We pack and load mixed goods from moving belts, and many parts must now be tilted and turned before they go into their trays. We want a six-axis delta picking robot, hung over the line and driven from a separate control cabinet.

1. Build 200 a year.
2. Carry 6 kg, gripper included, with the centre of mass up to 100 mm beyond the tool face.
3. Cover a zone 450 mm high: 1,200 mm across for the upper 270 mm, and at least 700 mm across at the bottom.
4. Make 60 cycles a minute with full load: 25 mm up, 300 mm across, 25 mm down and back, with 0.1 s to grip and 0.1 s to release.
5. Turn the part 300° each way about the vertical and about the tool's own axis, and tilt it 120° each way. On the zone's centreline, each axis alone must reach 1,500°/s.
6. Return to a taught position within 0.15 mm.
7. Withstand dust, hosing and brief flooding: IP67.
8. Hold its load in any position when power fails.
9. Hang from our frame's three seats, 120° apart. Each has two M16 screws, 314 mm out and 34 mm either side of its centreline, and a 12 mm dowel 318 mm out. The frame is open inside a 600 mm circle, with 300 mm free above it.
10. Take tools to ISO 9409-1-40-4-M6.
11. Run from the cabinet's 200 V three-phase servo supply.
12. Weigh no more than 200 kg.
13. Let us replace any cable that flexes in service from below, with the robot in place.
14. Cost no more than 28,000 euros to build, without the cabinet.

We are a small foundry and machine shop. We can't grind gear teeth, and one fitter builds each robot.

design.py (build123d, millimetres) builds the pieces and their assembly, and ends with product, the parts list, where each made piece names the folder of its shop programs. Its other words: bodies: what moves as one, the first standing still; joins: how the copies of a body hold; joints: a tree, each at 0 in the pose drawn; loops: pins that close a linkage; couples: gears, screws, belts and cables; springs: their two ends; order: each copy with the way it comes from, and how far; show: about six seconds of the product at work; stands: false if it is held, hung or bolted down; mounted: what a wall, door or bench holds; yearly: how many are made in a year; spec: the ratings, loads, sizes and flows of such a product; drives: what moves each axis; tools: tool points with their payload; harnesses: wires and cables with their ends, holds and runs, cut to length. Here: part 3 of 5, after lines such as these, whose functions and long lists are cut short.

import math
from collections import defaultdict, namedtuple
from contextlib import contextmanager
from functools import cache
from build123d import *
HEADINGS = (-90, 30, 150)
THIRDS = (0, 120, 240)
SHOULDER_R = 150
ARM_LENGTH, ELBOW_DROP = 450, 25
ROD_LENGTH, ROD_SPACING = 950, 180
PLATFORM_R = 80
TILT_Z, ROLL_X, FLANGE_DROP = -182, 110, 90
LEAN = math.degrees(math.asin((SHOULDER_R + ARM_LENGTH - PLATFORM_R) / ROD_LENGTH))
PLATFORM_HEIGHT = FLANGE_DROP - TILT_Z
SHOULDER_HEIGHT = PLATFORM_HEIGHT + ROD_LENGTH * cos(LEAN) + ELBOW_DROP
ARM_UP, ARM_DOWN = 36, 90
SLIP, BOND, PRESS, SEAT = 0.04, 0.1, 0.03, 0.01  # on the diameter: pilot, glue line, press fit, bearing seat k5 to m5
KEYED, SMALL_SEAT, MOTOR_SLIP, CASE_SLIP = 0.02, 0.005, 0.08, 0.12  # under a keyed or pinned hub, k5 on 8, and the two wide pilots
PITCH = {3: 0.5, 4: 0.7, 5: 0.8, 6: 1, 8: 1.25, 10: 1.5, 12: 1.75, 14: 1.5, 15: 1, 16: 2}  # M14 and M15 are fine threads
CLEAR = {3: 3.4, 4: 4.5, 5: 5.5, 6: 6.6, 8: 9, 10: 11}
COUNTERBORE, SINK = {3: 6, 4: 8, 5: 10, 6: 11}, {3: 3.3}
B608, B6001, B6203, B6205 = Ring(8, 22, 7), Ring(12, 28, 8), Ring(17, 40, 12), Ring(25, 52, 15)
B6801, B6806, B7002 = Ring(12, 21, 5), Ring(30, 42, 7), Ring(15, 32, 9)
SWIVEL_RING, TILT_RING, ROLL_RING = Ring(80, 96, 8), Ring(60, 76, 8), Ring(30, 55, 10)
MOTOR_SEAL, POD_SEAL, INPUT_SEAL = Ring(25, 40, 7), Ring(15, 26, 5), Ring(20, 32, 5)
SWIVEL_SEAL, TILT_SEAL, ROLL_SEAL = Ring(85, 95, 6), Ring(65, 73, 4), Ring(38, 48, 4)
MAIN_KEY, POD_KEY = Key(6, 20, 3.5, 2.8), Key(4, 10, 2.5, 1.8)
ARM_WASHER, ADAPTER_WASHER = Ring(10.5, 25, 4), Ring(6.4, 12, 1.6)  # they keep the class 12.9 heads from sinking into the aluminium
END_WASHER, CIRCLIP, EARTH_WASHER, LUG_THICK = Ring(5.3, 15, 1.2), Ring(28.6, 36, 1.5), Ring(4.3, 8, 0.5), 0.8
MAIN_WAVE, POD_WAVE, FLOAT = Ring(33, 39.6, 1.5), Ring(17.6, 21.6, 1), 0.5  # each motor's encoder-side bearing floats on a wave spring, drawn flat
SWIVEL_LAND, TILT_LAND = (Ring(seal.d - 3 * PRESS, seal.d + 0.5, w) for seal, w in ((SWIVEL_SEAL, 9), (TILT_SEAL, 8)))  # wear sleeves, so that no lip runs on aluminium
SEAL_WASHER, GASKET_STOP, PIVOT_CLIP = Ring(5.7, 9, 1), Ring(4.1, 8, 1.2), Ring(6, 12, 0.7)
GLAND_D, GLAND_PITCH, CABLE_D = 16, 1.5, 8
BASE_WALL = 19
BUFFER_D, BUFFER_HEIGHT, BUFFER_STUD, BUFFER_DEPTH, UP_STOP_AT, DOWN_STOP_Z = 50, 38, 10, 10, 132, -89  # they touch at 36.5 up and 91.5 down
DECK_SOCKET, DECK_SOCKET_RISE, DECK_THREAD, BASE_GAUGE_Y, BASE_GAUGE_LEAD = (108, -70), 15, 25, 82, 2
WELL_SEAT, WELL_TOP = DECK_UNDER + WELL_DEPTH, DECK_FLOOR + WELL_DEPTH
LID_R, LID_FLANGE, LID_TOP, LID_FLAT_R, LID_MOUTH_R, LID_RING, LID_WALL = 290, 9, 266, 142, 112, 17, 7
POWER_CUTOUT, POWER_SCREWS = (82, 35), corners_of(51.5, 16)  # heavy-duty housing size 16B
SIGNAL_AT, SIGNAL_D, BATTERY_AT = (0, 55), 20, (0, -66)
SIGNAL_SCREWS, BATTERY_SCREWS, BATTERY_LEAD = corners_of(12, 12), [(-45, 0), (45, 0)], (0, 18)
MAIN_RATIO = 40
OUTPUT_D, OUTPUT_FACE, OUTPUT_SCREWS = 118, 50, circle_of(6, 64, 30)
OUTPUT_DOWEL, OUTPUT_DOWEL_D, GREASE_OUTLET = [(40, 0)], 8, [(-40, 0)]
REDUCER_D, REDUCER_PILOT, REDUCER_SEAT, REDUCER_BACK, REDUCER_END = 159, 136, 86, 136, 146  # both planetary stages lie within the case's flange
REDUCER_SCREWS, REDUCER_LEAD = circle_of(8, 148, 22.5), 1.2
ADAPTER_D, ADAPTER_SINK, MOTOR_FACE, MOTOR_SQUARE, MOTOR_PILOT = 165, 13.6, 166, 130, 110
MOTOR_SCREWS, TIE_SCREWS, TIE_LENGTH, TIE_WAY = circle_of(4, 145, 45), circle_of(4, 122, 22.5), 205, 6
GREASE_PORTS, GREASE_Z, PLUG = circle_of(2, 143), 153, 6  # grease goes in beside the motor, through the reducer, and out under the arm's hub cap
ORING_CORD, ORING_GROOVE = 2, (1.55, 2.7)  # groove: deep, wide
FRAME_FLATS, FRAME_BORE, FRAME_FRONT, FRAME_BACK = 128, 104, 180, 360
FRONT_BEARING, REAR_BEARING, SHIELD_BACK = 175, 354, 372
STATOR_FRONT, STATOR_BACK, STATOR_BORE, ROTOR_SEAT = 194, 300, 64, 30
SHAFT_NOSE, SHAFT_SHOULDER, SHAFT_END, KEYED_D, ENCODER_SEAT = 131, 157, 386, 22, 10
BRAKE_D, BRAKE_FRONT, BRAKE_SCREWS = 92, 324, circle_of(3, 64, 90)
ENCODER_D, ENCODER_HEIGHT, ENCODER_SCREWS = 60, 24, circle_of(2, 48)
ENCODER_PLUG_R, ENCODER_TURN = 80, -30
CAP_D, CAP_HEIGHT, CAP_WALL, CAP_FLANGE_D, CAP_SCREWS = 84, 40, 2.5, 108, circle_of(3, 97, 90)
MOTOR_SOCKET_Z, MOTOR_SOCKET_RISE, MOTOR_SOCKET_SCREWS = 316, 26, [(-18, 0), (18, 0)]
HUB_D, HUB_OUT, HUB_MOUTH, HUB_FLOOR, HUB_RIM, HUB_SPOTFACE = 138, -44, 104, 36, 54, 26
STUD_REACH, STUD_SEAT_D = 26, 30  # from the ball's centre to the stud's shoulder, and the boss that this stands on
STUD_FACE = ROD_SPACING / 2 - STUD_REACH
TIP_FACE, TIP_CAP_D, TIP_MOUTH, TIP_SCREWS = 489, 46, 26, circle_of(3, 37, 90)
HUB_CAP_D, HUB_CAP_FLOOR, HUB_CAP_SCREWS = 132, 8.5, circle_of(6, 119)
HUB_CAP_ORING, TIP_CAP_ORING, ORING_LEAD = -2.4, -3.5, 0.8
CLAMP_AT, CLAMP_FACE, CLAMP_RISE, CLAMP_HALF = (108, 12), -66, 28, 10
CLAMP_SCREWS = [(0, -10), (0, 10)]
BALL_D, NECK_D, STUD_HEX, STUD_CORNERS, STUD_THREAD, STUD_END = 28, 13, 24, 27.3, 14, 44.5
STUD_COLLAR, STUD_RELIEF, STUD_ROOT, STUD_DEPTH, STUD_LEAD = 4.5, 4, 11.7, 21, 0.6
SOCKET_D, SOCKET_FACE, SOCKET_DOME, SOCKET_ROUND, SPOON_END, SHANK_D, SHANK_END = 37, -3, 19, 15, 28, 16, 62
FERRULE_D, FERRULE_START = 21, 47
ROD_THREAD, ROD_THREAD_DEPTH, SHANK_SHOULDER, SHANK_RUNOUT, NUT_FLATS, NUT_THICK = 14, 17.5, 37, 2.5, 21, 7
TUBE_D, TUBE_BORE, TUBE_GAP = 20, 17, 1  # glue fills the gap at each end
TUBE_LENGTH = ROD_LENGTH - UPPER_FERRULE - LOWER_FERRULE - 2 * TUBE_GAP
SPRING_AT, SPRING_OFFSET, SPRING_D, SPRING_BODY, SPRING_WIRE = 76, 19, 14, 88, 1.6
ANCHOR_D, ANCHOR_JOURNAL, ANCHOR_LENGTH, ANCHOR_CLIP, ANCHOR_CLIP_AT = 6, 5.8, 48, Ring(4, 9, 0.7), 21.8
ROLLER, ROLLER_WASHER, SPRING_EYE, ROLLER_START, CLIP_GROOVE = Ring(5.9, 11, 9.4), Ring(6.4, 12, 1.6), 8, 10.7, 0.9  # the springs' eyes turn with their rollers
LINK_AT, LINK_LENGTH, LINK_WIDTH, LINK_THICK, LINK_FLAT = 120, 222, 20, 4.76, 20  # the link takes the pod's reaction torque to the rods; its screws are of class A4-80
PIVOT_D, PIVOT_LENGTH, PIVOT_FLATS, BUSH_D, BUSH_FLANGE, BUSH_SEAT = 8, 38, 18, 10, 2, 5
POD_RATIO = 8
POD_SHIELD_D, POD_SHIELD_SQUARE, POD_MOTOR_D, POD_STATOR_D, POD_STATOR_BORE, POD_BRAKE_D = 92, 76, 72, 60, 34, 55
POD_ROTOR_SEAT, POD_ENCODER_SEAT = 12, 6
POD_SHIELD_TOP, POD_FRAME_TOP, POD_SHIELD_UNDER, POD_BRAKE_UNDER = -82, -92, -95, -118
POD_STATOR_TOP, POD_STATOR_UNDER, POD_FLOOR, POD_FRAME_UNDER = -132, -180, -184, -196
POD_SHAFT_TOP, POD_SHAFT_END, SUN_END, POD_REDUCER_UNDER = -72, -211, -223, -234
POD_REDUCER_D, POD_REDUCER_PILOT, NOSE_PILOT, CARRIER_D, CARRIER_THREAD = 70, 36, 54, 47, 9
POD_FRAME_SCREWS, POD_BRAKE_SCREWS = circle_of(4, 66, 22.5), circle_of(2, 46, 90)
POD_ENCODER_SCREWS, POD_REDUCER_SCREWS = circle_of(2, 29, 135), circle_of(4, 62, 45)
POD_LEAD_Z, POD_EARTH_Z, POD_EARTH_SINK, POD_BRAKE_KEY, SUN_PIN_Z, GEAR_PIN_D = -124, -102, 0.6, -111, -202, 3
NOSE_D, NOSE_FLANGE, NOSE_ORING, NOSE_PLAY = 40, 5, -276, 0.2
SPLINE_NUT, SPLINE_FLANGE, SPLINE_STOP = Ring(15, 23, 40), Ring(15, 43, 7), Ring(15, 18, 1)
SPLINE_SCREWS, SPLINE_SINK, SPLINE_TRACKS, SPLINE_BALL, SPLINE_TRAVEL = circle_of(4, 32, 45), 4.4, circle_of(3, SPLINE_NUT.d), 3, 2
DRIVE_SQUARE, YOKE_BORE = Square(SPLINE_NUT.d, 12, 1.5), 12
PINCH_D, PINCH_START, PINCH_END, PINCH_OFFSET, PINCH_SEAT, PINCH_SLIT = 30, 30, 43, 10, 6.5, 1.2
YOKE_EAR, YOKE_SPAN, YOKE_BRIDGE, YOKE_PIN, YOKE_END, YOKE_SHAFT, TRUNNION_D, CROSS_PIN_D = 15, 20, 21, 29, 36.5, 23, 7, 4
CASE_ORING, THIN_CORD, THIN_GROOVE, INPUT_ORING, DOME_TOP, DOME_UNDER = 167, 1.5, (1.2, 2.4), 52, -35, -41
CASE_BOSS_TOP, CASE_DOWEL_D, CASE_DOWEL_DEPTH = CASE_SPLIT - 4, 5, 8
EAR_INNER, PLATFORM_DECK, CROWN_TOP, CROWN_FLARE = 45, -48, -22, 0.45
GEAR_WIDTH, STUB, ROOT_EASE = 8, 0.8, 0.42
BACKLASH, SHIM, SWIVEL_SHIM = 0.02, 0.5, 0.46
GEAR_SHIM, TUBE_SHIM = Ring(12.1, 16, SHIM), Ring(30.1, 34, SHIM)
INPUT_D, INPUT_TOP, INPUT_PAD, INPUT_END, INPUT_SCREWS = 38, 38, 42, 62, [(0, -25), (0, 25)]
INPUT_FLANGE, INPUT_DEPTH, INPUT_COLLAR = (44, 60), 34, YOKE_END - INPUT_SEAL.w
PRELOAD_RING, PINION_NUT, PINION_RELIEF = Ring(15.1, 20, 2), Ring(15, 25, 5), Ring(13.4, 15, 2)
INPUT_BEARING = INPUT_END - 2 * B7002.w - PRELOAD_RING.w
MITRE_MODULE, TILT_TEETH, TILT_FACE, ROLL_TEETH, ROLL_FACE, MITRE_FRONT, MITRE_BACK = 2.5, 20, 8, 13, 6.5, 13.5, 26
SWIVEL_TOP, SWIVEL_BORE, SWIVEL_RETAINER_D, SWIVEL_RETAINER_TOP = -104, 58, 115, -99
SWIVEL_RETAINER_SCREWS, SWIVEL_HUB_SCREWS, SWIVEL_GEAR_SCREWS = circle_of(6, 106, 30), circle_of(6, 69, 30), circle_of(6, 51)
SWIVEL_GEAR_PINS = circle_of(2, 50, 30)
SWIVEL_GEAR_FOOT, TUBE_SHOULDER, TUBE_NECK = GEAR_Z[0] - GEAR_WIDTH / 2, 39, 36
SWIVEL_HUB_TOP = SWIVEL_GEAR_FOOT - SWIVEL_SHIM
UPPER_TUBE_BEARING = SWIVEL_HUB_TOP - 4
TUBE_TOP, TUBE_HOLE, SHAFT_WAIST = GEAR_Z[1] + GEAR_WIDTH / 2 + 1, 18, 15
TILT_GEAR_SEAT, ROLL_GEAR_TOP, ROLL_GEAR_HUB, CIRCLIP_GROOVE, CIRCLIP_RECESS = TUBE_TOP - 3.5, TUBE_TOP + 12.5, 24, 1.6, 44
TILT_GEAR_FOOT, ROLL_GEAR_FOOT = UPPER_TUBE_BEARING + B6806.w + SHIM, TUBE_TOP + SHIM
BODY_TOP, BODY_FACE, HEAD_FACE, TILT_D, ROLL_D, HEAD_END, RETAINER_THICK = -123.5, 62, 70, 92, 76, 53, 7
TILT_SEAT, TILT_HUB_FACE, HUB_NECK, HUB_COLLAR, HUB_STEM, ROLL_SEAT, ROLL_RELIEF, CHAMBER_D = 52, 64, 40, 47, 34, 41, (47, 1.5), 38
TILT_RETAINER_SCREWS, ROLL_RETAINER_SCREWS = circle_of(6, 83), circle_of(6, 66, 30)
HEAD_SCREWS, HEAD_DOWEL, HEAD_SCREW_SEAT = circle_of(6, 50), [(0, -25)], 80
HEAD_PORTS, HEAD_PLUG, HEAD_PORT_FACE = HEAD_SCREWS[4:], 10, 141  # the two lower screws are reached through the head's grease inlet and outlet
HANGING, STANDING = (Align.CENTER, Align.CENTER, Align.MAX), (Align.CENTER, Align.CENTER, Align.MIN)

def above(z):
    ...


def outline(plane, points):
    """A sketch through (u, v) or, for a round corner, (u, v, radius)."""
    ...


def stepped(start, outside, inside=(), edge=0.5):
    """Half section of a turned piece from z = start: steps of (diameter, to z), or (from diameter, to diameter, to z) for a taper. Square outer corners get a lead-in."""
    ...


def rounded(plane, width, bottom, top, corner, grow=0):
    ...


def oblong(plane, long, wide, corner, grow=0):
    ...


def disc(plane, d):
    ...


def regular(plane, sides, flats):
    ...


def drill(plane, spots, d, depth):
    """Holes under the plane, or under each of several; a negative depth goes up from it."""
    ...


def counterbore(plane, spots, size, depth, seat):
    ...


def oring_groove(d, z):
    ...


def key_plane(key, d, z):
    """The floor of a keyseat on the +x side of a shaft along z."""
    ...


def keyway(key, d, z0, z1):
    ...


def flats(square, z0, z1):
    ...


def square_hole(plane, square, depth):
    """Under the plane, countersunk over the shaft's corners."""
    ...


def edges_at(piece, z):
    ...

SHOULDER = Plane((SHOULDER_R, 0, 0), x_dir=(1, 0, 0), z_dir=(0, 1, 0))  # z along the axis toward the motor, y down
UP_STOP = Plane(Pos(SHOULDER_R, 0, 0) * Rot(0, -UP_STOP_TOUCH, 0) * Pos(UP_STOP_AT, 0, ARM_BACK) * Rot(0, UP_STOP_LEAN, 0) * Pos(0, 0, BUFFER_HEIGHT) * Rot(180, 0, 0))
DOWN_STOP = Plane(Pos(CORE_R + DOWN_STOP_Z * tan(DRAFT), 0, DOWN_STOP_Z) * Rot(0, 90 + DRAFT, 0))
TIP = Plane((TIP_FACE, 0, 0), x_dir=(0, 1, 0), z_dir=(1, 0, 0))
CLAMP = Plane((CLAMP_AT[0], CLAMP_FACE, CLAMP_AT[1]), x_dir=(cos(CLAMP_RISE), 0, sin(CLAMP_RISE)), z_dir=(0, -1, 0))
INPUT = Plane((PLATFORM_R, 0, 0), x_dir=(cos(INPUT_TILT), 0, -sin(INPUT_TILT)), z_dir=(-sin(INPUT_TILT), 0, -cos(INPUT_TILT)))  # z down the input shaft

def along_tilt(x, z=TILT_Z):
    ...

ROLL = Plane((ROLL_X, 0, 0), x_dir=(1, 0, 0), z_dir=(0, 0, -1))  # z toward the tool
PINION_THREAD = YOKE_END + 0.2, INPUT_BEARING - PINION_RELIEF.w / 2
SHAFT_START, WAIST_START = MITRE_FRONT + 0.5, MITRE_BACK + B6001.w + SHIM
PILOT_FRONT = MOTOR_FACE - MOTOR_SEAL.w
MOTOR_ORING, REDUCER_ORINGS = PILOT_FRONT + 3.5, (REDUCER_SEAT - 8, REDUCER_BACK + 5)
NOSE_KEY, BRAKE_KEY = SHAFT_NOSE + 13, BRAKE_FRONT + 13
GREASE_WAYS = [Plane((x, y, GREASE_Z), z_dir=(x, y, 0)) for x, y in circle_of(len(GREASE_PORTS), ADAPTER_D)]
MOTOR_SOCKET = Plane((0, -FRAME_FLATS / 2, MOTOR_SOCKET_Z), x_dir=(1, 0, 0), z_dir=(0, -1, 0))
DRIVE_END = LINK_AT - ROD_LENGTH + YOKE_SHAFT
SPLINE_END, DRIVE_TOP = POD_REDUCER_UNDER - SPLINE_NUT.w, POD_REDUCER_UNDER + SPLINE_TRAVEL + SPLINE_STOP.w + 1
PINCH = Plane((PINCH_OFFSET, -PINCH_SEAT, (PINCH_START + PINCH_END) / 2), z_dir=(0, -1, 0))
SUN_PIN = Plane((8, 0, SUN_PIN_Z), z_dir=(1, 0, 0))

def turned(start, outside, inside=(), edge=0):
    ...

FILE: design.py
def make_pivot_bush():
    return turned(-BUSH_FLANGE, [(15, 0), (BUSH_D + PRESS, BUSH_SEAT)], [(PIVOT_D + 0.05, BUSH_SEAT)])


def make_spring():
    """33 turns with a long closed eye at each end; the coils are drawn as a tube"""
    half, eye, wire = SPRING_BODY / 2, (SPRING_EYE + SPRING_WIRE) / 2, SPRING_WIRE / 2
    with BuildPart() as hook:
        with BuildLine(Plane.XZ) as path:
            Line((eye, half - 2), (eye, ROD_SPACING / 2))
            CenterArc((0, ROD_SPACING / 2), eye, 0, 300)
        sweep(disc(Plane(path.line @ 0, z_dir=path.line % 0), 2 * wire), path.line)
    with BuildPart() as spring:
        bore = SPRING_D - 2 * SPRING_WIRE
        revolve(stepped(-half, [(8, SPRING_D, 4 - half), (SPRING_D, half - 4), (SPRING_D, 8, half)], [(3.5, bore, 5 - half), (bore, half - 5), (bore, 3.5, half)], edge=0), Axis.Z)
        add([hook.part, hook.part.mirror(Plane.XY)])
    return spring.part


def make_rod_tube():
    return turned(0, [(TUBE_D, TUBE_LENGTH)], [(TUBE_BORE, TUBE_LENGTH)])


def yoke_fork():
    top = YOKE_BRIDGE + 6
    with BuildPart() as fork:
        extrude(outline(Plane.XZ, [(YOKE_EAR, -8), (YOKE_SPAN, -8), (YOKE_SPAN, top, 12), (-YOKE_SPAN, top, 12), (-YOKE_SPAN, -8), (-YOKE_EAR, -8), (-YOKE_EAR, YOKE_BRIDGE, 7), (YOKE_EAR, YOKE_BRIDGE, 7)]), 10, both=True)
        extrude(outline(Plane.YZ, [(-7.5, -7.5, 7), (7.5, -7.5, 7), (6, 17, 10), (9.5, top + 1), (-9.5, top + 1), (-6, 17, 10)]), 30, both=True, mode=Mode.INTERSECT)
        revolve(stepped(YOKE_BRIDGE + 1, [(14, INPUT_SEAL.d, top), (INPUT_SEAL.d, YOKE_END)]), Axis.Z)
        drill(Plane.YZ.offset(YOKE_SPAN), [(0, 0)], TRUNNION_D + 0.04, 2 * YOKE_SPAN)
    return fork.part


def make_joint_yoke():
    with BuildPart() as yoke:
        add(yoke_fork())
        drill(above(YOKE_END), [(0, 0)], YOKE_BORE + 0.02, YOKE_END - YOKE_SHAFT + 0.5)
        drill(Plane((0, INPUT_SEAL.d, YOKE_PIN), z_dir=(0, 1, 0)), [(0, 0)], CROSS_PIN_D, 2 * INPUT_SEAL.d)
    return yoke.part

def make_clamp_yoke():
    """Its slit hub is drawn shut on the drive shaft's square."""
    with BuildPart() as yoke:
        add(yoke_fork())
        revolve(stepped(PINCH_START, [(PINCH_D, PINCH_END)]), Axis.Z)
        square_hole(above(PINCH_END), DRIVE_SQUARE._replace(flats=DRIVE_SQUARE.flats + KEYED), PINCH_END - YOKE_SHAFT)
        with Locations((PINCH_D / 2, 0, PINCH_END)):
            Box(PINCH_D, PINCH_SLIT, PINCH_END - PINCH_START + 2.5, align=HANGING, mode=Mode.SUBTRACT)
        drill(PINCH, [(0, 0)], 5, PINCH_D)
        drill(PINCH, [(0, 0)], CLEAR[5], PINCH_SEAT)
        drill(PINCH, [(0, 0)], 9, -PINCH_D)
    return yoke.part


def make_joint_cross():
    with BuildPart() as cross:
        Box(13, 13, 11)
        for turn in ((0, 90, 0), (90, 0, 0)):
            Cylinder(4.5, 2 * YOKE_EAR - 0.1, rotation=turn)
            Cylinder(TRUNNION_D / 2, 2 * YOKE_SPAN - 1, rotation=turn)
    return cross.part


def make_reducer_case():
    pilot = REDUCER_PILOT - SLIP
    with BuildPart() as case:
        revolve(stepped(OUTPUT_FACE + 10, [(pilot, REDUCER_SEAT), (REDUCER_D, REDUCER_BACK), (pilot, REDUCER_END)], [(OUTPUT_D + 0.06, REDUCER_SEAT), (128.1, REDUCER_BACK), (OUTPUT_D + 0.06, REDUCER_END)]), Axis.Z)
        for z in REDUCER_ORINGS:
            oring_groove(REDUCER_PILOT, z)
        drill(above(REDUCER_BACK), REDUCER_SCREWS, CLEAR[6], REDUCER_BACK - REDUCER_SEAT)
    return case.part


def make_reducer_output():
    with BuildPart() as output:
        revolve(stepped(OUTPUT_FACE, [(OUTPUT_D - SLIP, REDUCER_SEAT + 0.05), (128, REDUCER_BACK - 0.05), (OUTPUT_D - SLIP, REDUCER_END - 2)]), Axis.Z)
        drill(above(REDUCER_END), [(0, 0)], 38, REDUCER_END - SHAFT_NOSE + 7)
        drill(above(REDUCER_END), [(0, 0)], 21, REDUCER_END - SHAFT_NOSE + 27)
        drill(above(OUTPUT_FACE), OUTPUT_SCREWS, 10, -20)
        drill(above(OUTPUT_FACE), OUTPUT_DOWEL, OUTPUT_DOWEL_D - 2 * SEAT, -10)
        drill(above(REDUCER_END), GREASE_OUTLET, PLUG - PITCH[PLUG], REDUCER_END - OUTPUT_FACE)
    return output.part


def make_input_gear():
    with BuildPart() as gear:
        revolve(stepped(SHAFT_NOSE - 18, [(20, SHAFT_NOSE - 5), (34, SHAFT_SHOULDER)], [(CLEAR[6], SHAFT_NOSE - 0.5), (KEYED_D, SHAFT_SHOULDER)]), Axis.Z)
        keyway(MAIN_KEY, KEYED_D, SHAFT_NOSE, SHAFT_SHOULDER)
    return gear.part


def make_main_stator():
    with BuildPart() as stator:
        revolve(stepped(STATOR_FRONT, [(MOTOR_PILOT - 10, STATOR_FRONT + 10), (MOTOR_PILOT - BOND, STATOR_BACK), (MOTOR_PILOT - 12, STATOR_BACK + 6)], [(STATOR_BORE, STATOR_BACK + 6)]), Axis.Z)
        with Locations((0, -31, STATOR_BACK + 5)):
            Box(20, 14, 11, align=STANDING)
    return stator.part


def make_main_rotor():
    return turned(STATOR_FRONT + 10, [(STATOR_BORE - 1.6, STATOR_BACK - 4)], [(ROTOR_SEAT, STATOR_BACK - 4)], 0.5)


def make_main_brake():
    with BuildPart() as brake:
        revolve(stepped(BRAKE_FRONT, [(BRAKE_D, REAR_BEARING)], [(36, BRAKE_FRONT + 4), (51, BRAKE_FRONT + 9), (36, REAR_BEARING)]), Axis.Z)
        counterbore(-above(BRAKE_FRONT), [(x, -y) for x, y in BRAKE_SCREWS], 5, REAR_BEARING - BRAKE_FRONT, 9)
        with Locations((0, -32, BRAKE_FRONT + 1)):
            Box(10, 8, 7, align=HANGING)
    return brake.part


def make_main_brake_disc():
    with BuildPart() as hub:
        revolve(stepped(BRAKE_FRONT, [(34, BRAKE_FRONT + 4.1), (50, BRAKE_FRONT + 8.9), (34, BRAKE_FRONT + 26)], [(KEYED_D, BRAKE_FRONT + 26)]), Axis.Z)
        keyway(MAIN_KEY, KEYED_D, BRAKE_FRONT, REAR_BEARING)
    return hub.part


def socket_mouth(plane, d, insert, depth):
    extrude(disc(plane, d) - disc(plane, insert), depth, dir=-plane.z_dir, mode=Mode.SUBTRACT)


ENCODER_PLUG = Rot(0, 0, ENCODER_TURN) * Pos(0, -ENCODER_PLUG_R, -6)


def make_main_encoder():
    with BuildPart() as encoder:
        Cylinder(ENCODER_D / 2, ENCODER_HEIGHT, align=STANDING)
        with Locations(ENCODER_PLUG):
            Cylinder(8, 26, align=STANDING)
            with Locations((0, 30, 16.5)):
                Box(15, 60, 18)
        socket_mouth(-Plane(ENCODER_PLUG), 12, 8, 10)
        drill(Plane.XY, [(0, 0)], 20.2, -ENCODER_HEIGHT)
        drill(Plane.XY, ENCODER_SCREWS, CLEAR[4], -ENCODER_HEIGHT)
        drill(above(ENCODER_HEIGHT), ENCODER_SCREWS, COUNTERBORE[4], 6)
    return encoder.part


def make_main_encoder_hub():
    length = SHAFT_END - SHIELD_BACK
    return turned(1, [(20, length + 4)], [(ENCODER_SEAT - 0.1, ENCODER_SEAT - 1.5, length + 1), (CLEAR[4], length + 4)])


def make_motor_socket():
    with BuildPart() as socket:
        extrude(oblong(Plane.XY, 46, 28, 5), 3)
        Cylinder(12, MOTOR_SOCKET_RISE + 12, align=STANDING)
        extrude(disc(Plane((0, 0, MOTOR_SOCKET_RISE), z_dir=(0, -1, 0)), 23), 28)
        drill(Plane.XY, [(0, 0)], 20, -10)
        socket_mouth(Plane((0, -28, MOTOR_SOCKET_RISE), z_dir=(0, -1, 0)), 20, 16, 13)
        drill(Plane.XY, MOTOR_SOCKET_SCREWS, CLEAR[3], -3)
    return socket.part


def make_pod_stator():
    with BuildPart() as stator:
        revolve(stepped(POD_STATOR_UNDER, [(POD_STATOR_D - BOND, POD_STATOR_TOP)], [(POD_STATOR_BORE, POD_STATOR_TOP)]), Axis.Z)
        with Locations((POD_STATOR_D / 2 - 6, 0, POD_STATOR_TOP - 1)):
            Box(6, 12, 8, align=STANDING)
    return stator.part


def make_pod_rotor():
    return turned(POD_STATOR_UNDER + 2, [(POD_STATOR_BORE - 1, POD_STATOR_TOP - 2)], [(POD_ROTOR_SEAT, POD_STATOR_TOP - 2)], 0.5)


def make_pod_brake():
    z = POD_BRAKE_UNDER
    with BuildPart() as brake:
        revolve(stepped(z, [(POD_BRAKE_D, POD_SHIELD_UNDER)], [(19, z + 3), (40, z + 6), (19, POD_SHIELD_UNDER)]), Axis.Z)
        drill(above(POD_SHIELD_UNDER), POD_BRAKE_SCREWS, CLEAR[3], POD_SHIELD_UNDER - z)
        with Locations((POD_BRAKE_D / 2 - 4.5, 0, z + 1)):
            Box(6, 8, 6, align=HANGING)
    return brake.part


def make_pod_brake_disc():
    z = POD_BRAKE_UNDER
    with BuildPart() as hub:
        revolve(stepped(z, [(18.5, z + 3.1), (39, z + 5.9), (18.5, z + 14)], [(POD_ROTOR_SEAT, z + 14)], 0.3), Axis.Z)
        keyway(POD_KEY, POD_ROTOR_SEAT, z, z + 14)
    return hub.part


POD_ENCODER_SOCKET = Plane((20, 0, 8), x_dir=(0, 1, 0), z_dir=(1, 0, 0))


def make_pod_encoder():
    with BuildPart() as encoder:
        revolve(stepped(0, [(36, 14)], [(12.2, 12), (0, 14)]), Axis.Z)
        drill(Plane.XY, POD_ENCODER_SCREWS, CLEAR[3], -14)
        extrude(oblong(POD_ENCODER_SOCKET, 12, 6, 0.5), -6)
        extrude(oblong(POD_ENCODER_SOCKET, 10, 4.4, 0.3), -4, mode=Mode.SUBTRACT)
    return encoder.part


def make_pod_encoder_hub():
    return turned(0, [(12, 10)], [(POD_ENCODER_SEAT, 10)], 0.3)


def make_pod_reducer():
    z = POD_REDUCER_UNDER
    with BuildPart() as case:
        revolve(stepped(z - 2, [(NOSE_PILOT - SLIP, z), (POD_REDUCER_D, POD_FRAME_UNDER), (POD_REDUCER_PILOT - SLIP, POD_FRAME_UNDER + 2)],
                        [(CARRIER_D + 0.1, z + 8), (CARRIER_D + 5.1, POD_FRAME_UNDER - 4), (26, POD_FRAME_UNDER + 2)]), Axis.Z)
        drill(above(POD_FRAME_UNDER), POD_REDUCER_SCREWS, CLEAR[4], POD_FRAME_UNDER - z)
    return case.part


def make_pod_carrier():
    z, top = POD_REDUCER_UNDER, POD_FRAME_UNDER - 4.05
    with BuildPart() as carrier:
        revolve(stepped(z - 2, [(CARRIER_D, z + 8.05), (CARRIER_D + 5, top)], [(SPLINE_FLANGE.D + KEYED, z), (SPLINE_STOP.D + 2, DRIVE_TOP + SPLINE_TRAVEL), (0, top)]), Axis.Z)
        drill(above(top), [(0, 0)], 15, top - SUN_END + 1)
        drill(above(z), SPLINE_SCREWS, 4, -CARRIER_THREAD)
    return carrier.part


def make_pod_sun():
    with BuildPart() as sun:
        revolve(stepped(SUN_END, [(8.5, POD_SHAFT_END - 2), (14, POD_FRAME_UNDER - 1)], [(0, POD_SHAFT_END), (B608.d, POD_FRAME_UNDER - 1)], 0.3), Axis.Z)
        drill(SUN_PIN, [(0, 0)], GEAR_PIN_D, 16)
    return sun.part


def make_spline_nut():
    """Its three rows of balls are drawn as ribs"""
    top, flange = POD_REDUCER_UNDER, POD_REDUCER_UNDER - SPLINE_FLANGE.w
    with BuildPart() as nut:
        revolve(stepped(SPLINE_END, [(SPLINE_NUT.D, flange), (SPLINE_FLANGE.D, top)], [(SPLINE_NUT.d + SLIP, top)], 0.3), Axis.Z)
        with Locations(*((*spot, (SPLINE_END + top) / 2) for spot in SPLINE_TRACKS)):
            Cylinder(SPLINE_BALL / 2, SPLINE_NUT.w - 4 * SPLINE_TRAVEL)
        counterbore(-above(flange), SPLINE_SCREWS, 4, SPLINE_FLANGE.w, SPLINE_SINK)
    return nut.part


def make_drive_shaft():
    """Its tracks end above the seal, and a stop ring keeps it in the nut."""
    d, stop = SPLINE_NUT.d, POD_REDUCER_UNDER + SPLINE_TRAVEL
    with BuildPart() as shaft:
        revolve(stepped(DRIVE_END, [(d, stop), (SPLINE_STOP.D, stop + SPLINE_STOP.w), (d, DRIVE_TOP)]), Axis.Z)
        drill(above(stop), SPLINE_TRACKS, SPLINE_BALL + SEAT, stop - SPLINE_END)
        flats(DRIVE_SQUARE, DRIVE_END, DRIVE_END + PINCH_END - YOKE_SHAFT + 2)
    return shaft.part


def make_buffer():
    return turned(2 - BUFFER_DEPTH, [(BUFFER_STUD, 0), (BUFFER_D, BUFFER_HEIGHT - 3), (BUFFER_D, BUFFER_D - 6, BUFFER_HEIGHT)])


def make_gland():
    with BuildPart() as gland:
        revolve(stepped(-8, [(GLAND_D, 0), (15.2, 5.5), (21.2, 19), (21.2, 15.2, 25)], edge=0), Axis.Z)
        extrude(regular(Plane.XY.rotated((0, 0, 30)), 6, 19), 3.5)
        drill(above(25), [(0, 0)], CABLE_D, 33)
    return gland.part


def make_deck_socket():
    with BuildPart() as socket:
        revolve(stepped(-BASE_WALL + 4, [(DECK_THREAD - 3, -10), (DECK_THREAD, 0), (23, DECK_SOCKET_RISE)], edge=0), Axis.Z)
        extrude(regular(Plane.XY, 6, 30), 4)
        socket_mouth(above(DECK_SOCKET_RISE), 21, 19, 13)
    return socket.part


def make_cable_clamp():
    with BuildPart() as clamp:
        extrude(oblong(Plane.XY, 18, 34, 7), 2 * CLAMP_HALF)
        drill(Plane.YZ.offset(10), [(0, CLAMP_HALF)], CABLE_D, 20)
        drill(Plane.XY, CLAMP_SCREWS, CLEAR[5], -2 * CLAMP_HALF)
    return clamp.part


def make_tie_mount():
    with BuildPart() as mount:
        extrude(rounded(Plane.XY, 14, -7, 22, 3), 3)
        with Locations((0, 14, 0)):
            Box(12, 12, 9, align=STANDING)
            with Locations((0, 0, 5)):
                Box(6, 14, 3, mode=Mode.SUBTRACT)
        drill(Plane.XY, [(0, 0)], CLEAR[4], -3)
    return mount.part


def make_power_socket():
    with BuildPart() as socket:
        extrude(oblong(Plane.XY, 113, 43, 4), 4)
        extrude(oblong(Plane.XY, 92, 42, 6), 28)
        extrude(oblong(above(12), 84, 34, 3), 20, mode=Mode.SUBTRACT)
        extrude(oblong(Plane.XY, *POWER_CUTOUT, 3, -0.5), -8)
        drill(Plane.XY, POWER_SCREWS, CLEAR[4], -4)
    return socket.part


def make_signal_socket():
    with BuildPart() as socket:
        extrude(oblong(Plane.XY, 32, 32, 4), 3)
        revolve(stepped(-8, [(SIGNAL_D - 0.4, 1), (23, 22)], edge=0), Axis.Z)
        socket_mouth(above(22), 20, 16, 13)
        drill(Plane.XY, SIGNAL_SCREWS, CLEAR[3], -3)
    return socket.part


def make_battery_box():
    with BuildPart() as box:
        extrude(oblong(Plane.XY, 76, 66, 6), 22)
        fillet(edges_at(box, 22), 3)
        extrude(oblong(Plane.XY, 102, 16, 6), 4)
        drill(Plane.XY, BATTERY_SCREWS, CLEAR[4], -4)
    return box.part


# ---- Pieces: material and finish of what is made, name and mass of what is bought
# The castings are heat-treated to T6 and impregnated, and bars of 42CrMo4, 31CrMoV9 and 420 come quenched and tempered
CAST, ALLOY, STRONG, GEAR_STEEL, SHAFT_STEEL = "aluminium A356", "aluminium 6061-T6", "aluminium 7075-T6", "nitriding steel 31CrMoV9", "alloy steel 42CrMo4"
WHITE, ANODISED = "white paint", "anodised aluminium"  # fits, joint faces and earth points are masked
pieces = {}


def made(material, finish, *names):
    for name in names:
        pieces[name] = {"folder": name.lower().replace(" ", "_"), "material": material, "finish": finish}


def bought(name, sold_as, finish=None, grams=None, material=None, **more):
    pieces[name] = {"bought": sold_as, **{k: v for k, v in dict(finish=finish, grams=grams, material=material).items() if v}, **more}


def thread(male, d, start, end, pitch=None):
    return {"male": male, "d": d, "pitch": pitch or PITCH[d], "from": list(start), "to": list(end)}


made(CAST, WHITE, "Base", "Lid", "Motor cover", "Upper arm", "Pod bracket", "Pod shell", "Platform", "Gear case", "Wrist body", "Wrist head")
made(ALLOY, WHITE, "Hub cap", "Tip cap", "Tilt retainer", "Roll retainer")
made(ALLOY, "aluminium", "Motor adapter", "Front shield", "Rear shield", "Pod motor shield", "Swivel retainer")
made(ALLOY, ANODISED, "Link spacer", "Pod nose")
made(ALLOY, "black anodised aluminium", "Pod motor frame", "Input housing")
made("aluminium 6063-T6", "black anodised aluminium", "Motor frame")
made("aluminium 5052-H32", ANODISED, "Connector plate")
made(STRONG, ANODISED, "Upper rod end", "Lower rod end")
made(STRONG, "aluminium", "Swivel hub", "Flange spacer")
made(GEAR_STEEL, "steel", "Swivel gear", "Tilt gear", "Roll gear", "Mitre gear", "Tilt tube", "Tilt hub")
made("case-hardening steel 16MnCr5", "steel", "Swivel pinion", "Tilt pinion", "Roll pinion")
made(SHAFT_STEEL, "steel", "Motor shaft", "Pod motor shaft", "Roll shaft", "Cross shaft")
made("stainless steel 420", "blackened steel", "Tool flange")
made("stainless steel 420", "stainless steel", "Ball stud")
made("stainless steel 304", "stainless steel", "Ball socket", "Cross plate")
made("stainless steel 303", "stainless steel", "Spring anchor")
made("acetal (POM)", "black plastic", "Ball liner", "Spring roller")
made("PC", "#c0281e plastic", "Encoder cap")
made("rubber NBR", "light grey rubber", "Lid gasket", "Plate gasket", "Cover gasket", "Pod gasket")
made("FR4", "green", "Encoder board")
made("stainless steel 304", "stainless steel", "Swivel shim")
pieces["Ball stud"]["threads"] = [thread(True, STUD_THREAD, (0, 0, STUD_END), (0, 0, STUD_REACH + STUD_RELIEF))]
pieces["Ball socket"]["threads"] = [thread(True, ROD_THREAD, (SHANK_END, 0, 0), (SHANK_SHOULDER + SHANK_RUNOUT, 0, 0))]
for name in ("Upper rod end", "Lower rod end"):
    pieces[name]["threads"] = [thread(False, ROD_THREAD, (0, 0, FERRULE_START), (0, 0, FERRULE_START + ROD_THREAD_DEPTH))]
for name in ("Swivel pinion", "Tilt pinion", "Roll pinion"):
    pieces[name]["threads"] = [thread(True, PINION_NUT.d, *((0, 0, z) for z in PINION_THREAD))]
pieces["Upper arm"]["threads"] = [thread(False, STUD_THREAD, *((ARM_LENGTH, side * y, -ELBOW_DROP) for y in (STUD_FACE, STUD_FACE - STUD_DEPTH))) for side in (-1, 1)]
pieces["Platform"]["threads"] = [thread(False, STUD_THREAD, *(Vector(PLATFORM_R, side * y, 0).rotate(Axis.Z, turn) for y in (STUD_FACE, EAR_INNER))) for turn in THIRDS for side in (-1, 1)]

SCREWS = [(3, 8), (3, 10), (3, 12), (3, 20), (3, 30), (4, 10), (4, 12), (4, 16), (4, 25), (4, 50), (5, 10), (5, 12), (5, 16), (5, 25), (5, 30), (6, 25), (6, 30), (6, 80), (8, 25), (10, 35)]
STRONG_SCREWS = [(6, 30), (6, 80), (10, 35)]  # class 12.9, under the covers: their friction carries the shoulder's torque
for d, length in SCREWS:
    bought(f"Screw M{d}x{length}", f"ISO4762 M{d}x{length}", "blackened steel" if (d, length) in STRONG_SCREWS else "stainless steel")
for ring, share in (("inner", 0.3), ("outer", 0.7)):
    for number in (608, 6001, 6203, 6205, 6801):
        bought(f"Bearing {number} {ring}", f"BEARING {number}")
    bought(f"Bearing 6806 {ring}", "ball bearing 6806-2RS 30x42x7", "steel", 26 * share, "bearing steel 100Cr6")
    bought(f"Bearing 7002 {ring}", "angular contact ball bearing 7002 15x32x9, 30 degrees", "steel", 30 * share, "bearing steel 100Cr6")
    for name, sizes, grams in (("Swivel", SWIVEL_RING, 120), ("Tilt", TILT_RING, 90), ("Roll", ROLL_RING, 120)):
        bought(f"{name} bearing {ring}", "crossed roller bearing {}x{}x{}, preloaded".format(*sizes), "steel", grams * share, "bearing steel 100Cr6")
for name, sizes in (("Motor", MOTOR_SEAL), ("Pod", POD_SEAL), ("Input", INPUT_SEAL), ("Swivel", SWIVEL_SEAL), ("Tilt", TILT_SEAL), ("Roll", ROLL_SEAL)):
    bought(f"{name} seal", "radial shaft seal {}x{}x{} NBR".format(*sizes), "black rubber", material="rubber NBR")
for sold_as, parts in {
    f"two-stage planetary gearbox {REDUCER_D} mm, {MAIN_RATIO}:1, 450 N m rated, 750 peak, 1 arcmin, input 3500 rpm continuous, 6000 top, sealed flange output with bearings for 1300 N m of tilt":
        (("Reducer case", "steel", 3900), ("Reducer output", "steel", 5300), ("Input gear", "steel", 170)),
    "frameless servo motor 110 mm, 200 V 2 kW, 6.4 N m, 3000 rpm rated, 3500 top": (("Main stator", "copper", 4600), ("Main rotor", "steel", 1650)),
    "spring-applied brake 24 V 22 W, 12 N m": (("Main brake", "blackened steel", 1100), ("Main brake disc", "steel", 140)),
    "absolute multi-turn encoder 60 mm, 5 V, taper hub, M12 socket, safety-rated to PL d, data on one pair": (("Main encoder", "black plastic", 160), ("Main encoder hub", "steel", 35)),
    "frameless servo motor 60 mm, 200 V 600 W, 1.9 N m, 5.7 peak, 3000 rpm rated, 7000 top": (("Pod stator", "copper", 660), ("Pod rotor", "steel", 240)),
    "spring-applied brake 24 V 11 W, 4 N m": (("Pod brake", "blackened steel", 310), ("Pod brake disc", "steel", 35)),
    "absolute multi-turn kit encoder 36 mm, 5 V, 115 C, with overheat alarm": (("Pod encoder", "black plastic", 25), ("Pod encoder hub", "steel", 7)),
    f"planetary gearbox {POD_REDUCER_D} mm, {POD_RATIO}:1, 25 N m rated, 48 peak, 2 arcmin, flange output with its own bearing": (("Pod reducer", "steel", 500), ("Pod carrier", "steel", 400), ("Pod sun", "steel", 17)),
    f"flanged ball spline {SPLINE_NUT.d}, preloaded, 30 N m rated, 74 static, hard-chromed shaft {DRIVE_TOP - DRIVE_END} long with a square end": (("Spline nut", "steel", 110), ("Drive shaft", "stainless steel", 790)),
    "wide-angle universal joint 40 mm, bore 12 and clamp hub for square 12, to 60 degrees, blackened stainless, sealed needle bearings":
        (("Joint yoke", "blackened steel", 55), ("Clamp yoke", "blackened steel", 90), ("Joint cross", "blackened steel", 35)),
}.items():
    for name, finish, grams in parts:
        bought(name, sold_as, finish, grams)
pieces["Reducer output"]["threads"] = [thread(False, 10, (*spot, OUTPUT_FACE), (*spot, OUTPUT_FACE + 20)) for spot in OUTPUT_SCREWS]
pieces["Pod carrier"]["threads"] = [thread(False, 4, (*spot, POD_REDUCER_UNDER), (*spot, POD_REDUCER_UNDER + CARRIER_THREAD)) for spot in SPLINE_SCREWS]
pieces["Clamp yoke"]["threads"] = [thread(False, 5, *(PINCH.offset(-PINCH_SEAT - y).origin for y in (PINCH_SLIT / 2, 10)))]
bought("Tie bolt", f"motor through bolt M5 x {TIE_LENGTH}, socket head", "blackened steel", 32, threads=[thread(True, 5, (0, 0, 22 - TIE_LENGTH), (0, 0, -TIE_LENGTH))])
bought("Lock nut", f"ISO4035 M{ROD_THREAD}x{PITCH[ROD_THREAD]}", "stainless steel")
bought("Pinion nut", "self-locking bearing nut KM2, M15x1", "blackened steel", 10, "steel C45", threads=[thread(False, PINION_NUT.d, (0, 0, 0), (0, 0, PINION_NUT.w))])
for name, sizes, steps in (("Gear shim", GEAR_SHIM, 0.01), ("Tube shim", TUBE_SHIM, 0.01), ("Preload ring", PRELOAD_RING, 0.005)):
    bought(name, "ground shim ring {}x{}x{}, selected in steps of {}".format(*sizes, steps), "steel", material="steel C45")
bought("Arm washer", "heavy washer DIN 7349 10.5, hardened", "blackened steel", material="steel C45")
bought("Adapter washer", "ISO7089 M6", "blackened steel")
bought("Pivot pin", f"hinge pin {PIVOT_D} h6 x {PIVOT_LENGTH} with two ring grooves, hardened and ground", "stainless steel", material="stainless steel 420")
bought("Roller washer", "ISO7089 M6", "stainless steel")
bought("Arm dowel", f"ISO2338 {OUTPUT_DOWEL_D}x20")
bought("Case dowel", f"ISO2338 {CASE_DOWEL_D}x{2 * CASE_DOWEL_DEPTH}")
bought("Head pin", "spring pin ISO 8752 4x12, stainless", "stainless steel", 0.8)
bought("Gear pin", "spring pin ISO 8752 3x12", "blackened steel", 0.4)
bought("Cross pin", "spring pin ISO 8752 4x20, stainless", "stainless steel", 1.3)
for name, key in (("Main key", MAIN_KEY), ("Pod key", POD_KEY)):
    bought(name, f"parallel key DIN 6885 A {key.w}x{key.w}x{key.length}", "steel", material="steel C45")
bought("End washer", "large washer ISO 7093 M5", "steel", material="steel C45")
bought("Pod frame screw", "ISO4762 M3x10", "blackened steel")  # class 12.9, inside the pod: their friction carries its reaction torque
bought("Pod carrier screw", "ISO4762 M4x10", "blackened steel")  # class 12.9, inside the pod's nose: their friction carries the drive shaft's torque
bought("Earth screw", "ISO4762 M4x10", "stainless steel")
bought("Pod earth screw", "ISO4762 M4x8", "stainless steel")
bought("Earth washer", "serrated lock washer DIN 6798 A 4.3", "stainless steel", material="stainless spring steel 301")
bought("Circlip", "circlip DIN 471 30x1.5", "blackened steel", material="spring steel", flexible=True)
ORINGS = {name: (d - 3, ORING_CORD) for name, d in (("Reducer", REDUCER_PILOT), ("Motor", MOTOR_PILOT), ("Hub", HUB_MOUTH), ("Tip", TIP_MOUTH), ("Input", INPUT_D))}
ORINGS |= {"Case": (CASE_ORING, THIN_CORD), "Nose": (NOSE_D, ORING_CORD)}
for name, sizes in ORINGS.items():
    bought(f"{name} O-ring", "ORING {}x{}".format(*sizes))
for name, sizes, free, newtons, grams in (("Main", MAIN_WAVE, 3, 130, 1.5), ("Pod", POD_WAVE, 1.8, 40, 0.3)):
    bought(f"{name} wave spring", f"bearing preload wave washer {sizes.d}x{sizes.D}, free height {free}, {newtons} N fitted", "blackened steel", grams, "spring steel")
for name, sizes in (("Swivel", SWIVEL_LAND), ("Tilt", TILT_LAND)):
    bought(f"{name} wear sleeve", f"thin-walled wear sleeve for a shaft of {sizes.d:.0f}, {sizes.w} wide, ground", "stainless steel", material="stainless spring steel 301")
bought("Grease plug", f"ISO4026 M{PLUG}x{PLUG}", "stainless steel")
bought("Head plug", f"ISO4026 M{HEAD_PLUG}x{HEAD_PLUG}", "stainless steel")
bought("Seal washer", "bonded sealing washer {}x{}x{}".format(*SEAL_WASHER), "stainless steel", material="stainless steel 304")
bought("Gasket stop", "aluminium ring DIN 7603 4x8x1.2", "aluminium", material="aluminium 5052-H32")  # they lead the motor's heat from the bracket into the shell
bought("Pivot clip", f"DIN6799 {PIVOT_CLIP.d}", "stainless steel")
bought("Anchor clip", f"DIN6799 {ANCHOR_CLIP.d}", "stainless steel")
bought("Pivot bush", f"flanged polymer plain bearing {PIVOT_D}x{BUSH_D}x{BUSH_FLANGE + BUSH_SEAT}, fibre-reinforced, self-lubricating, 80 MPa", "dark grey plastic", material="PPS-GF40")
bought("Rod spring", "extension spring 1.6 x 14, long closed eyes, stainless, free length 150, 0.9 N/mm, 43 N fitted", "blackened steel", 35, "stainless spring steel 301")
bought("Rod tube", f"carbon fibre tube {TUBE_D} x {TUBE_BORE}, cut to {TUBE_LENGTH}", "black plastic", 87)
bought("Buffer", f"polyurethane stop buffer {BUFFER_D} x {BUFFER_HEIGHT}, 95 Shore A, 300 J, on a steel plate with M{BUFFER_STUD} stud", "light grey rubber", 120, "TPU",
       threads=[thread(True, BUFFER_STUD, (0, 0, 0), (0, 0, 2 - BUFFER_DEPTH))])
bought("Gland", "GLAND M16", "nickel")  # the EMC kind, whose spring earths the cable's outer screen
bought("Deck socket", f"M23 hybrid socket, 4 power poles 630 V 28 A, 4 signal poles 8 A, 4 data poles in a screen of their own, IP67, to screw into M{DECK_THREAD}x{GLAND_PITCH}", "nickel", 60,
       threads=[thread(True, DECK_THREAD, (0, 0, 0), (0, 0, -10), GLAND_PITCH)])
bought("Cable clamp", "two-shell cable clamp for 8 mm", "light grey plastic", material="PP")
bought("Tie mount", "screw-down cable tie mount", "white plastic", material="PA6")
bought("Motor socket", "angled M23 power socket, 6 poles, 630 V 28 A", "nickel", 90)
bought("Power socket", "heavy-duty bulkhead socket 16B, 40 poles and earth, 500 V 16 A, IP67", "grey paint", 260)
bought("Signal socket", "M23 flange socket, 17 poles, IP67", "nickel", 55)
bought("Battery box", "sealed battery box with 4 AA cells, 6 V, with leads", "black plastic", 150)

# ---- Assembly: each copy with its body and place, in the order of fitting
# Every thread but the earth screws' takes medium threadlocker, which also seals it; no join is listed for it
# Liquid gasket lies under both seal retainers, the head and the arms' hubs, and sockets, glands and battery box bring their own seals; none is drawn
places, bodies, joins, order = defaultdict(list), defaultdict(list, base=[]), [], []
joints, loops, couples, springs, drives = [], [], [], [], []
benches = [order]
FLIP = Rot(180, 0, 0)


def point(frame, *xyz):
    return list((frame * Pos(*xyz or (0, 0, 0))).position)


def way(frame, *xyz):
    return list((frame * Pos(*xyz or (0, 0, 1))).position - frame.position)


def copy_of(piece, body, at):
    places[piece].append(at)
    bodies[body].append(name := f"{piece}-{len(places[piece])}")
    return name


def step(copies, frame, side, travel, **more):
    benches[-1].append({"put": copies, "from": way(frame, *(side if isinstance(side, tuple) else (0, 0, side))), "travel": travel, **more})


def fit(piece, body, at, side=1, travel=60, **held):
    """Puts one copy in from that side of its own z axis; press=, glue= or snap= names what it is joined to."""
    step([name := copy_of(piece, body, at)], at, side, travel)
    joins.extend([name, other, how] for how, other in held.items())
    return name


def unit(at, side, travel, *parts):
    step(names := [copy_of(piece, body, at) for piece, body in parts], at, side, travel)
    return names


def bearing(name, at, side, travel, inner, outer):
    return unit(at, side, travel, (f"{name} inner", inner), (f"{name} outer", outer))


def screws(size, body, at, spots=((0, 0),), side=1, travel=60):
    step([copy_of(f"Screw {size}", body, at * Pos(*spot) * (FLIP if side < 0 else Pos())) for spot in spots], at, side, travel)


def stretch_on(piece, body, at):
    benches[-1].append({"put": [name := copy_of(piece, body, at)], "in_place": "opened"})
    return name


@contextmanager
def group(name, frame, side, travel):
    benches.append([])
    yield
    steps = benches.pop()
    benches[-1].append({"group": name, "steps": steps})
    step(["@" + name], frame, side, travel)


def hinge(name, on, moves, frame, axis=(0, 0, 1), **more):
    joints.append({"name": name, "type": "hinge", "on": on, "moves": moves, "at": point(frame), "axis": way(frame, *axis), **more})


def up(z):
    return Pos(0, 0, z)


SECTORS = [Pos(0, 0, SHOULDER_HEIGHT) * Rot(0, 0, heading) for heading in HEADINGS]
SHOULDERS = [sector * SHOULDER.location for sector in SECTORS]
ARMS = [sector * Pos(SHOULDER_R, 0, 0) for sector in SECTORS]
ELBOWS = [arm * Pos(ARM_LENGTH, 0, -ELBOW_DROP) * Rot(0, LEAN, 0) for arm in ARMS]
PODS = [elbow * up(-LINK_AT) for elbow in ELBOWS]
PLATFORM = up(PLATFORM_HEIGHT)
INPUTS = [PLATFORM * Rot(0, 0, heading) * INPUT.location for heading in HEADINGS]
APEX = PLATFORM * up(TILT_Z)
TILT_AXIS, ROLL_AXIS = APEX * along_tilt(0, 0).location, APEX * ROLL.location
PLATE = SECTORS[0] * up(LID_TOP)

def fit_reducer(k):
    at, arm = SHOULDERS[k - 1], f"arm {k}"
    for stop in (UP_STOP, DOWN_STOP):
        fit("Buffer", "base", SECTORS[k - 1] * stop.location)
    fit("Deck socket", "base", SECTORS[k - 1] * Pos(*DECK_SOCKET, WELL_SEAT) * FLIP)
    with group(f"reducer {k}", at, 1, 300):
        _, output = unit(at, 1, 60, ("Reducer case", "base"), ("Reducer output", arm))
        for z in REDUCER_ORINGS:
            stretch_on("Reducer O-ring", "base", at * up(z))
        fit("Arm dowel", arm, at * Pos(*OUTPUT_DOWEL[0], OUTPUT_FACE - 10), -1, press=output)
    with group(f"adapter {k}", at, 1, 250):
        fit("Motor adapter", "base", at)
        for mouth in [*(drilling.location * up(-0.2) for drilling in GREASE_WAYS), *(Pos(*spot, MOTOR_FACE) for spot in GREASE_PORTS)]:
            fit("Grease plug", "base", at * mouth)
    step([copy_of("Adapter washer", "base", at * Pos(*spot, MOTOR_FACE - ADAPTER_SINK)) for spot in REDUCER_SCREWS], at, 1, 250)
    screws("M6x80", "base", at * up(MOTOR_FACE - ADAPTER_SINK + ADAPTER_WASHER.w), REDUCER_SCREWS, travel=250)
    # The three ranges hold together, within the envelope: one arm alone, with the others level, leaves it at 68, and the rods reach the end of their swing at 84
    hinge(f"J{k}", "base", arm, at * up(REDUCER_SEAT), range=[-ARM_UP, ARM_DOWN])


cups = defaultdict(list)  # liner and socket, by rod and holder


def rod_of(k, side):
    return f"rod {k}{'ab'[side > 0]}"


def fit_studs(k, body, middle):
    for side in (-1, 1):
        stud = fit("Ball stud", body, at := middle * Pos(0, side * ROD_SPACING / 2, 0) * Rot(90 * side, 0, 0), -1, 25)
        cups[rod_of(k, side), body].append(fit("Ball liner", rod_of(k, side), at * FLIP, 1, 25, snap=stud))


def fit_arm(k):
    at, frame, arm = SHOULDERS[k - 1], ARMS[k - 1], f"arm {k}"
    benches[-1].append({"put": [copy_of("Upper arm", arm, frame)], "path": [way(frame, 0, -16, 0), way(frame, 350, 0, -60)]})
    step([copy_of("Arm washer", arm, at * Pos(*spot, HUB_FLOOR - ARM_WASHER.w)) for spot in OUTPUT_SCREWS], at, -1, 90)
    screws("M10x35", arm, at * up(HUB_FLOOR - ARM_WASHER.w), OUTPUT_SCREWS, -1, 112)
    fit("Grease plug", arm, at * Pos(*GREASE_OUTLET[0], HUB_FLOOR - 2) * FLIP, travel=90)
    with group(f"hub cap {k}", cap := at * up(HUB_OUT) * FLIP, 1, 28):
        fit("Hub cap", arm, cap)
        stretch_on("Hub O-ring", arm, cap * up(HUB_CAP_ORING))
    benches[-1][-1] = {"put": [f"@hub cap {k}"], "path": [way(frame, 0, -28, 0), way(frame, 350, 0, -60)]}
    screws("M4x12", arm, at * up(HUB_OUT - 4), HUB_CAP_SCREWS, -1, 25)
    with group(f"tip cap {k}", cap := frame * TIP.location, 1, 60):
        fit("Tip cap", arm, cap)
        stretch_on("Tip O-ring", arm, cap * up(TIP_CAP_ORING))
    screws("M3x10", arm, frame * TIP.location * up(3), TIP_SCREWS)
    fit("Cable clamp", arm, frame * CLAMP.location)
    screws("M5x30", arm, frame * CLAMP.location * up(2 * CLAMP_HALF), CLAMP_SCREWS)
    fit_studs(k, arm, frame * Pos(ARM_LENGTH, 0, -ELBOW_DROP))


def fit_main_motor(k):
    at, rotor = SHOULDERS[k - 1], f"rotor {k}"
    with group(f"motor {k}", at, 1, 300):
        frame = fit("Motor frame", "base", at)
        stator = fit("Main stator", "base", at, -1, 160, glue=frame)
        with group(f"main rotor {k}", at, -1, 260):
            shaft = fit("Motor shaft", rotor, at)
            magnets = fit("Main rotor", rotor, at, -1, 190, glue=shaft)
            front, front_outer = bearing("Bearing 6205", at * up(FRONT_BEARING), -1, 80, rotor, "base")
            fit("Main key", rotor, at * key_plane(MAIN_KEY, KEYED_D, BRAKE_KEY).location)
        with group(f"front shield {k}", at, -1, 70):
            shield = fit("Front shield", "base", at)
            fit("Motor seal", "base", at * up(PILOT_FRONT), -1, press=shield)
        with group(f"rear shield {k}", at, 1, 90):
            fit("Rear shield", "base", at)
            fit("Main wave spring", "base", at * up(REAR_BEARING + FLOAT + B6203.w), -1)
            rear, _ = bearing("Bearing 6203", at * up(REAR_BEARING + FLOAT), -1, 40, rotor, "base")
            unit(at, -1, 40, ("Main brake", "base"), ("Main brake disc", rotor))
            screws("M5x30", "base", at * up(BRAKE_FRONT + 9), BRAKE_SCREWS, -1)
        joins.extend([[front, shaft, "press"], [rear, shaft, "press"], [front_outer, shield, "press"]])
        step([copy_of("Tie bolt", "base", at * Pos(*spot, SHIELD_BACK)) for spot in TIE_SCREWS], at, 1, 230)
        unit(at * up(SHIELD_BACK), 1, 40, ("Main encoder", "base"), ("Main encoder hub", rotor))
        screws("M4x12", rotor, at * up(SHAFT_END + 4))
        screws("M4x25", "base", at * up(SHIELD_BACK + ENCODER_HEIGHT - 6), ENCODER_SCREWS)
        fit("Encoder cap", "base", at * up(SHIELD_BACK))
        screws("M4x10", "base", at * up(SHIELD_BACK + CAP_WALL), CAP_SCREWS)
        fit("Motor socket", "base", at * MOTOR_SOCKET.location)
        screws("M3x10", "base", at * MOTOR_SOCKET.location * up(3), MOTOR_SOCKET_SCREWS)
        fit("Main key", rotor, at * key_plane(MAIN_KEY, KEYED_D, NOSE_KEY).location, travel=90)
        gear = fit("Input gear", rotor, at, -1)
        screws("M6x30", rotor, at * up(SHAFT_NOSE - 18), side=-1)
        stretch_on("Motor O-ring", "base", at * up(MOTOR_ORING))
    screws("M8x25", "base", at * up(FRAME_FRONT), MOTOR_SCREWS, travel=280)
    hinge(f"motor {k}", "base", rotor, at * up(FRONT_BEARING))
    couples.append({"follows": f"motor {k}", "drive": f"J{k}", "ratio": MAIN_RATIO, "between": [gear, f"Reducer output-{k}"], "unit": True})
    drives.append({"joint": f"J{k}", "by": [stator, magnets], "rated": 200, "peak": 480, "speed": 500, "brake": True})


def fit_mitre(body, at, shaft):
    fit("Gear shim", body, at * up(MITRE_BACK - SHIM), -1)
    fit("Mitre gear", body, at, -1, press=shaft)
    fit("End washer", body, at * up(MITRE_FRONT) * FLIP)
    screws("M5x10", body, at * up(MITRE_FRONT - END_WASHER.w), side=-1)


def fit_gear_shaft(name, body, at, travel):
    with group(body, at, 1, travel):
        shaft = fit(name, body, at)
        fit("Gear shim", body, at * up(WAIST_START - SHIM), -1)
    return shaft


def fit_upright_shafts():
    with group("upright shafts", PLATFORM, 1, 140):
        hub = fit("Swivel hub", "wrist", PLATFORM)
        rings = [bearing("Bearing 6806", PLATFORM * up(z), side, 30, "tilt tube", "wrist") for z, side in ((TILT_Z + TUBE_SHOULDER, -1), (UPPER_TUBE_BEARING, 1))]
        with group("tilt tube", APEX, -1, 100):
            tube = fit("Tilt tube", "tilt tube", APEX)
            fit("Tube shim", "tilt tube", APEX * up(TUBE_SHOULDER - SHIM), travel=90)
        lower = bearing("Bearing 6001", APEX * up(MITRE_BACK), -1, 30, "roll shaft", "tilt tube")
        shaft = fit_gear_shaft("Roll shaft", "roll shaft", APEX, 130)
        upper = bearing("Bearing 6801", PLATFORM * up(TUBE_TOP - B6801.w), 1, 30, "roll shaft", "tilt tube")
        joins.extend([inner, inside, "press"] for pair, inside in ((rings, tube), ((lower, upper), shaft)) for inner, _ in pair)
        fit_mitre("roll shaft", APEX, shaft)
    screws("M4x16", "wrist", PLATFORM * up(SWIVEL_RETAINER_TOP), SWIVEL_HUB_SCREWS, travel=80)
    fit("Swivel shim", "wrist", PLATFORM * up(SWIVEL_HUB_TOP))
    fit("Swivel gear", "wrist", PLATFORM)
    for spot in SWIVEL_GEAR_PINS:
        fit("Gear pin", "wrist", PLATFORM * Pos(*spot, SWIVEL_HUB_TOP - 6), press=hub)
    screws("M3x12", "wrist", PLATFORM * up(SWIVEL_GEAR_FOOT + GEAR_WIDTH - SINK[3]), SWIVEL_GEAR_SCREWS)
    fit("Tube shim", "tilt tube", PLATFORM * up(TILT_GEAR_FOOT - SHIM))
    fit("Tilt gear", "tilt gear", PLATFORM)
    fit("Tube shim", "tilt tube", PLATFORM * up(TILT_GEAR_SEAT - SHIM))
    fit("Circlip", "tilt tube", PLATFORM * up(TILT_GEAR_SEAT) * Rot(0, 0, 180))
    fit("Gear shim", "roll shaft", PLATFORM * up(TUBE_TOP))
    fit("Roll gear", "roll gear", PLATFORM)
    fit("End washer", "roll shaft", PLATFORM * up(ROLL_GEAR_TOP))
    screws("M5x10", "roll shaft", PLATFORM * up(ROLL_GEAR_TOP + END_WASHER.w))


def fit_head():
    at, clocked = TILT_AXIS, TILT_AXIS * Rot(0, 0, -90)
    with group("tilt unit", at, 1, 90):
        hub = fit("Tilt hub", "head", at)
        inner, _ = bearing("Tilt bearing", at * up(TILT_SEAT), 1, 50, "head", "wrist")
        near, _ = bearing("Bearing 6001", at * up(MITRE_BACK), -1, 30, "cross shaft", "head")
        shaft = fit_gear_shaft("Cross shaft", "cross shaft", clocked, 90)
        far, _ = bearing("Bearing 6001", at * up(ROLL_X - MITRE_BACK - B6001.w), 1, 30, "cross shaft", "head")
        joins.extend([[inner, hub, "press"], [near, shaft, "press"], [far, shaft, "press"]])
        fit_mitre("cross shaft", clocked, shaft)
        fit_mitre("cross shaft", clocked * up(ROLL_X) * FLIP, shaft)
        fit("Head pin", "head", at * Pos(*HEAD_DOWEL[0], TILT_HUB_FACE - 6), press=hub)
    retainer = fit("Tilt retainer", "wrist", at * up(BODY_FACE))
    screws("M3x10", "wrist", at * up(BODY_FACE + RETAINER_THICK - SINK[3]), TILT_RETAINER_SCREWS)
    fit("Tilt seal", "wrist", at * up(BODY_FACE + RETAINER_THICK - TILT_SEAL.w), press=retainer)
    with group("wrist head", at, 1, 60):
        head = fit("Wrist head", "head", APEX)
        fit("Tilt wear sleeve", "head", at * up(HEAD_FACE - TILT_LAND.w), -1, press=head)
    screws("M4x25", "head", at * up(HEAD_SCREW_SEAT), HEAD_SCREWS, travel=110)
    step([copy_of("Head plug", "head", at * Pos(*spot, HEAD_PORT_FACE)) for spot in HEAD_PORTS], at, 1, 40)
    at = ROLL_AXIS
    with group("flange unit", at, 1, 70):
        retainer = fit("Roll retainer", "head", at * up(HEAD_END))
        fit("Roll seal", "head", at * up(HEAD_END + RETAINER_THICK - ROLL_SEAL.w), press=retainer)
        flange = fit("Tool flange", "flange", at)
        inner, _ = bearing("Roll bearing", at * up(ROLL_SEAT), -1, 50, "flange", "head")
        joins.append([inner, flange, "press"])
        fit("Flange spacer", "flange", at, -1)
        fit_mitre("flange", at, flange)
    screws("M3x10", "head", at * up(HEAD_END + RETAINER_THICK - SINK[3]), ROLL_RETAINER_SCREWS)


def upper_yoke(k):
    return ELBOWS[k - 1] * up(-ROD_LENGTH) * Rot(0, 0, 90)


def fit_input(k, name):
    """The bearings stand back to back, which spreads them to 25 under the overhung pinion. The nut clamps their inner rings on a ring that is selected for the preload."""
    at, body = INPUTS[k - 1], f"pinion {k}"
    with group(f"input {k}", at, -1, 130):
        housing = fit("Input housing", "platform", at)
        stretch_on("Input O-ring", "platform", at * up(INPUT_ORING))
        lower, _ = bearing("Bearing 7002", at * up(INPUT_END - B7002.w), 1, 30, body, "platform")
        shaft = fit(name, body, at)
        fit("Preload ring", body, at * up(INPUT_BEARING + B7002.w), -1)
        upper, _ = bearing("Bearing 7002", at * up(INPUT_BEARING), -1, 40, body, "platform")
        joins.extend([inner, shaft, "press"] for inner in (lower, upper))
        fit("Pinion nut", body, at * up(INPUT_BEARING - PINION_NUT.w), -1)
        fit("Input seal", "platform", at * up(INPUT_COLLAR), -1, press=housing)
        step([yoke := copy_of("Joint yoke", body, at), copy_of("Joint cross", f"cross {k}", at), copy_of("Clamp yoke", f"shaft {k}", upper_yoke(k))], at, -1, 40)
        joins.append([yoke, shaft, "glue"])  # retaining compound shuts the way under the seal
        fit("Cross pin", body, at * Pos(0, INPUT_SEAL.d / 2, YOKE_PIN) * Rot(90, 0, 0), travel=40, press=yoke)
    screws("M4x12", "platform", at * up(INPUT_TOP), INPUT_SCREWS, -1, 100)
    hinge(f"input {k}", "platform", body, at * up(INPUT_END))
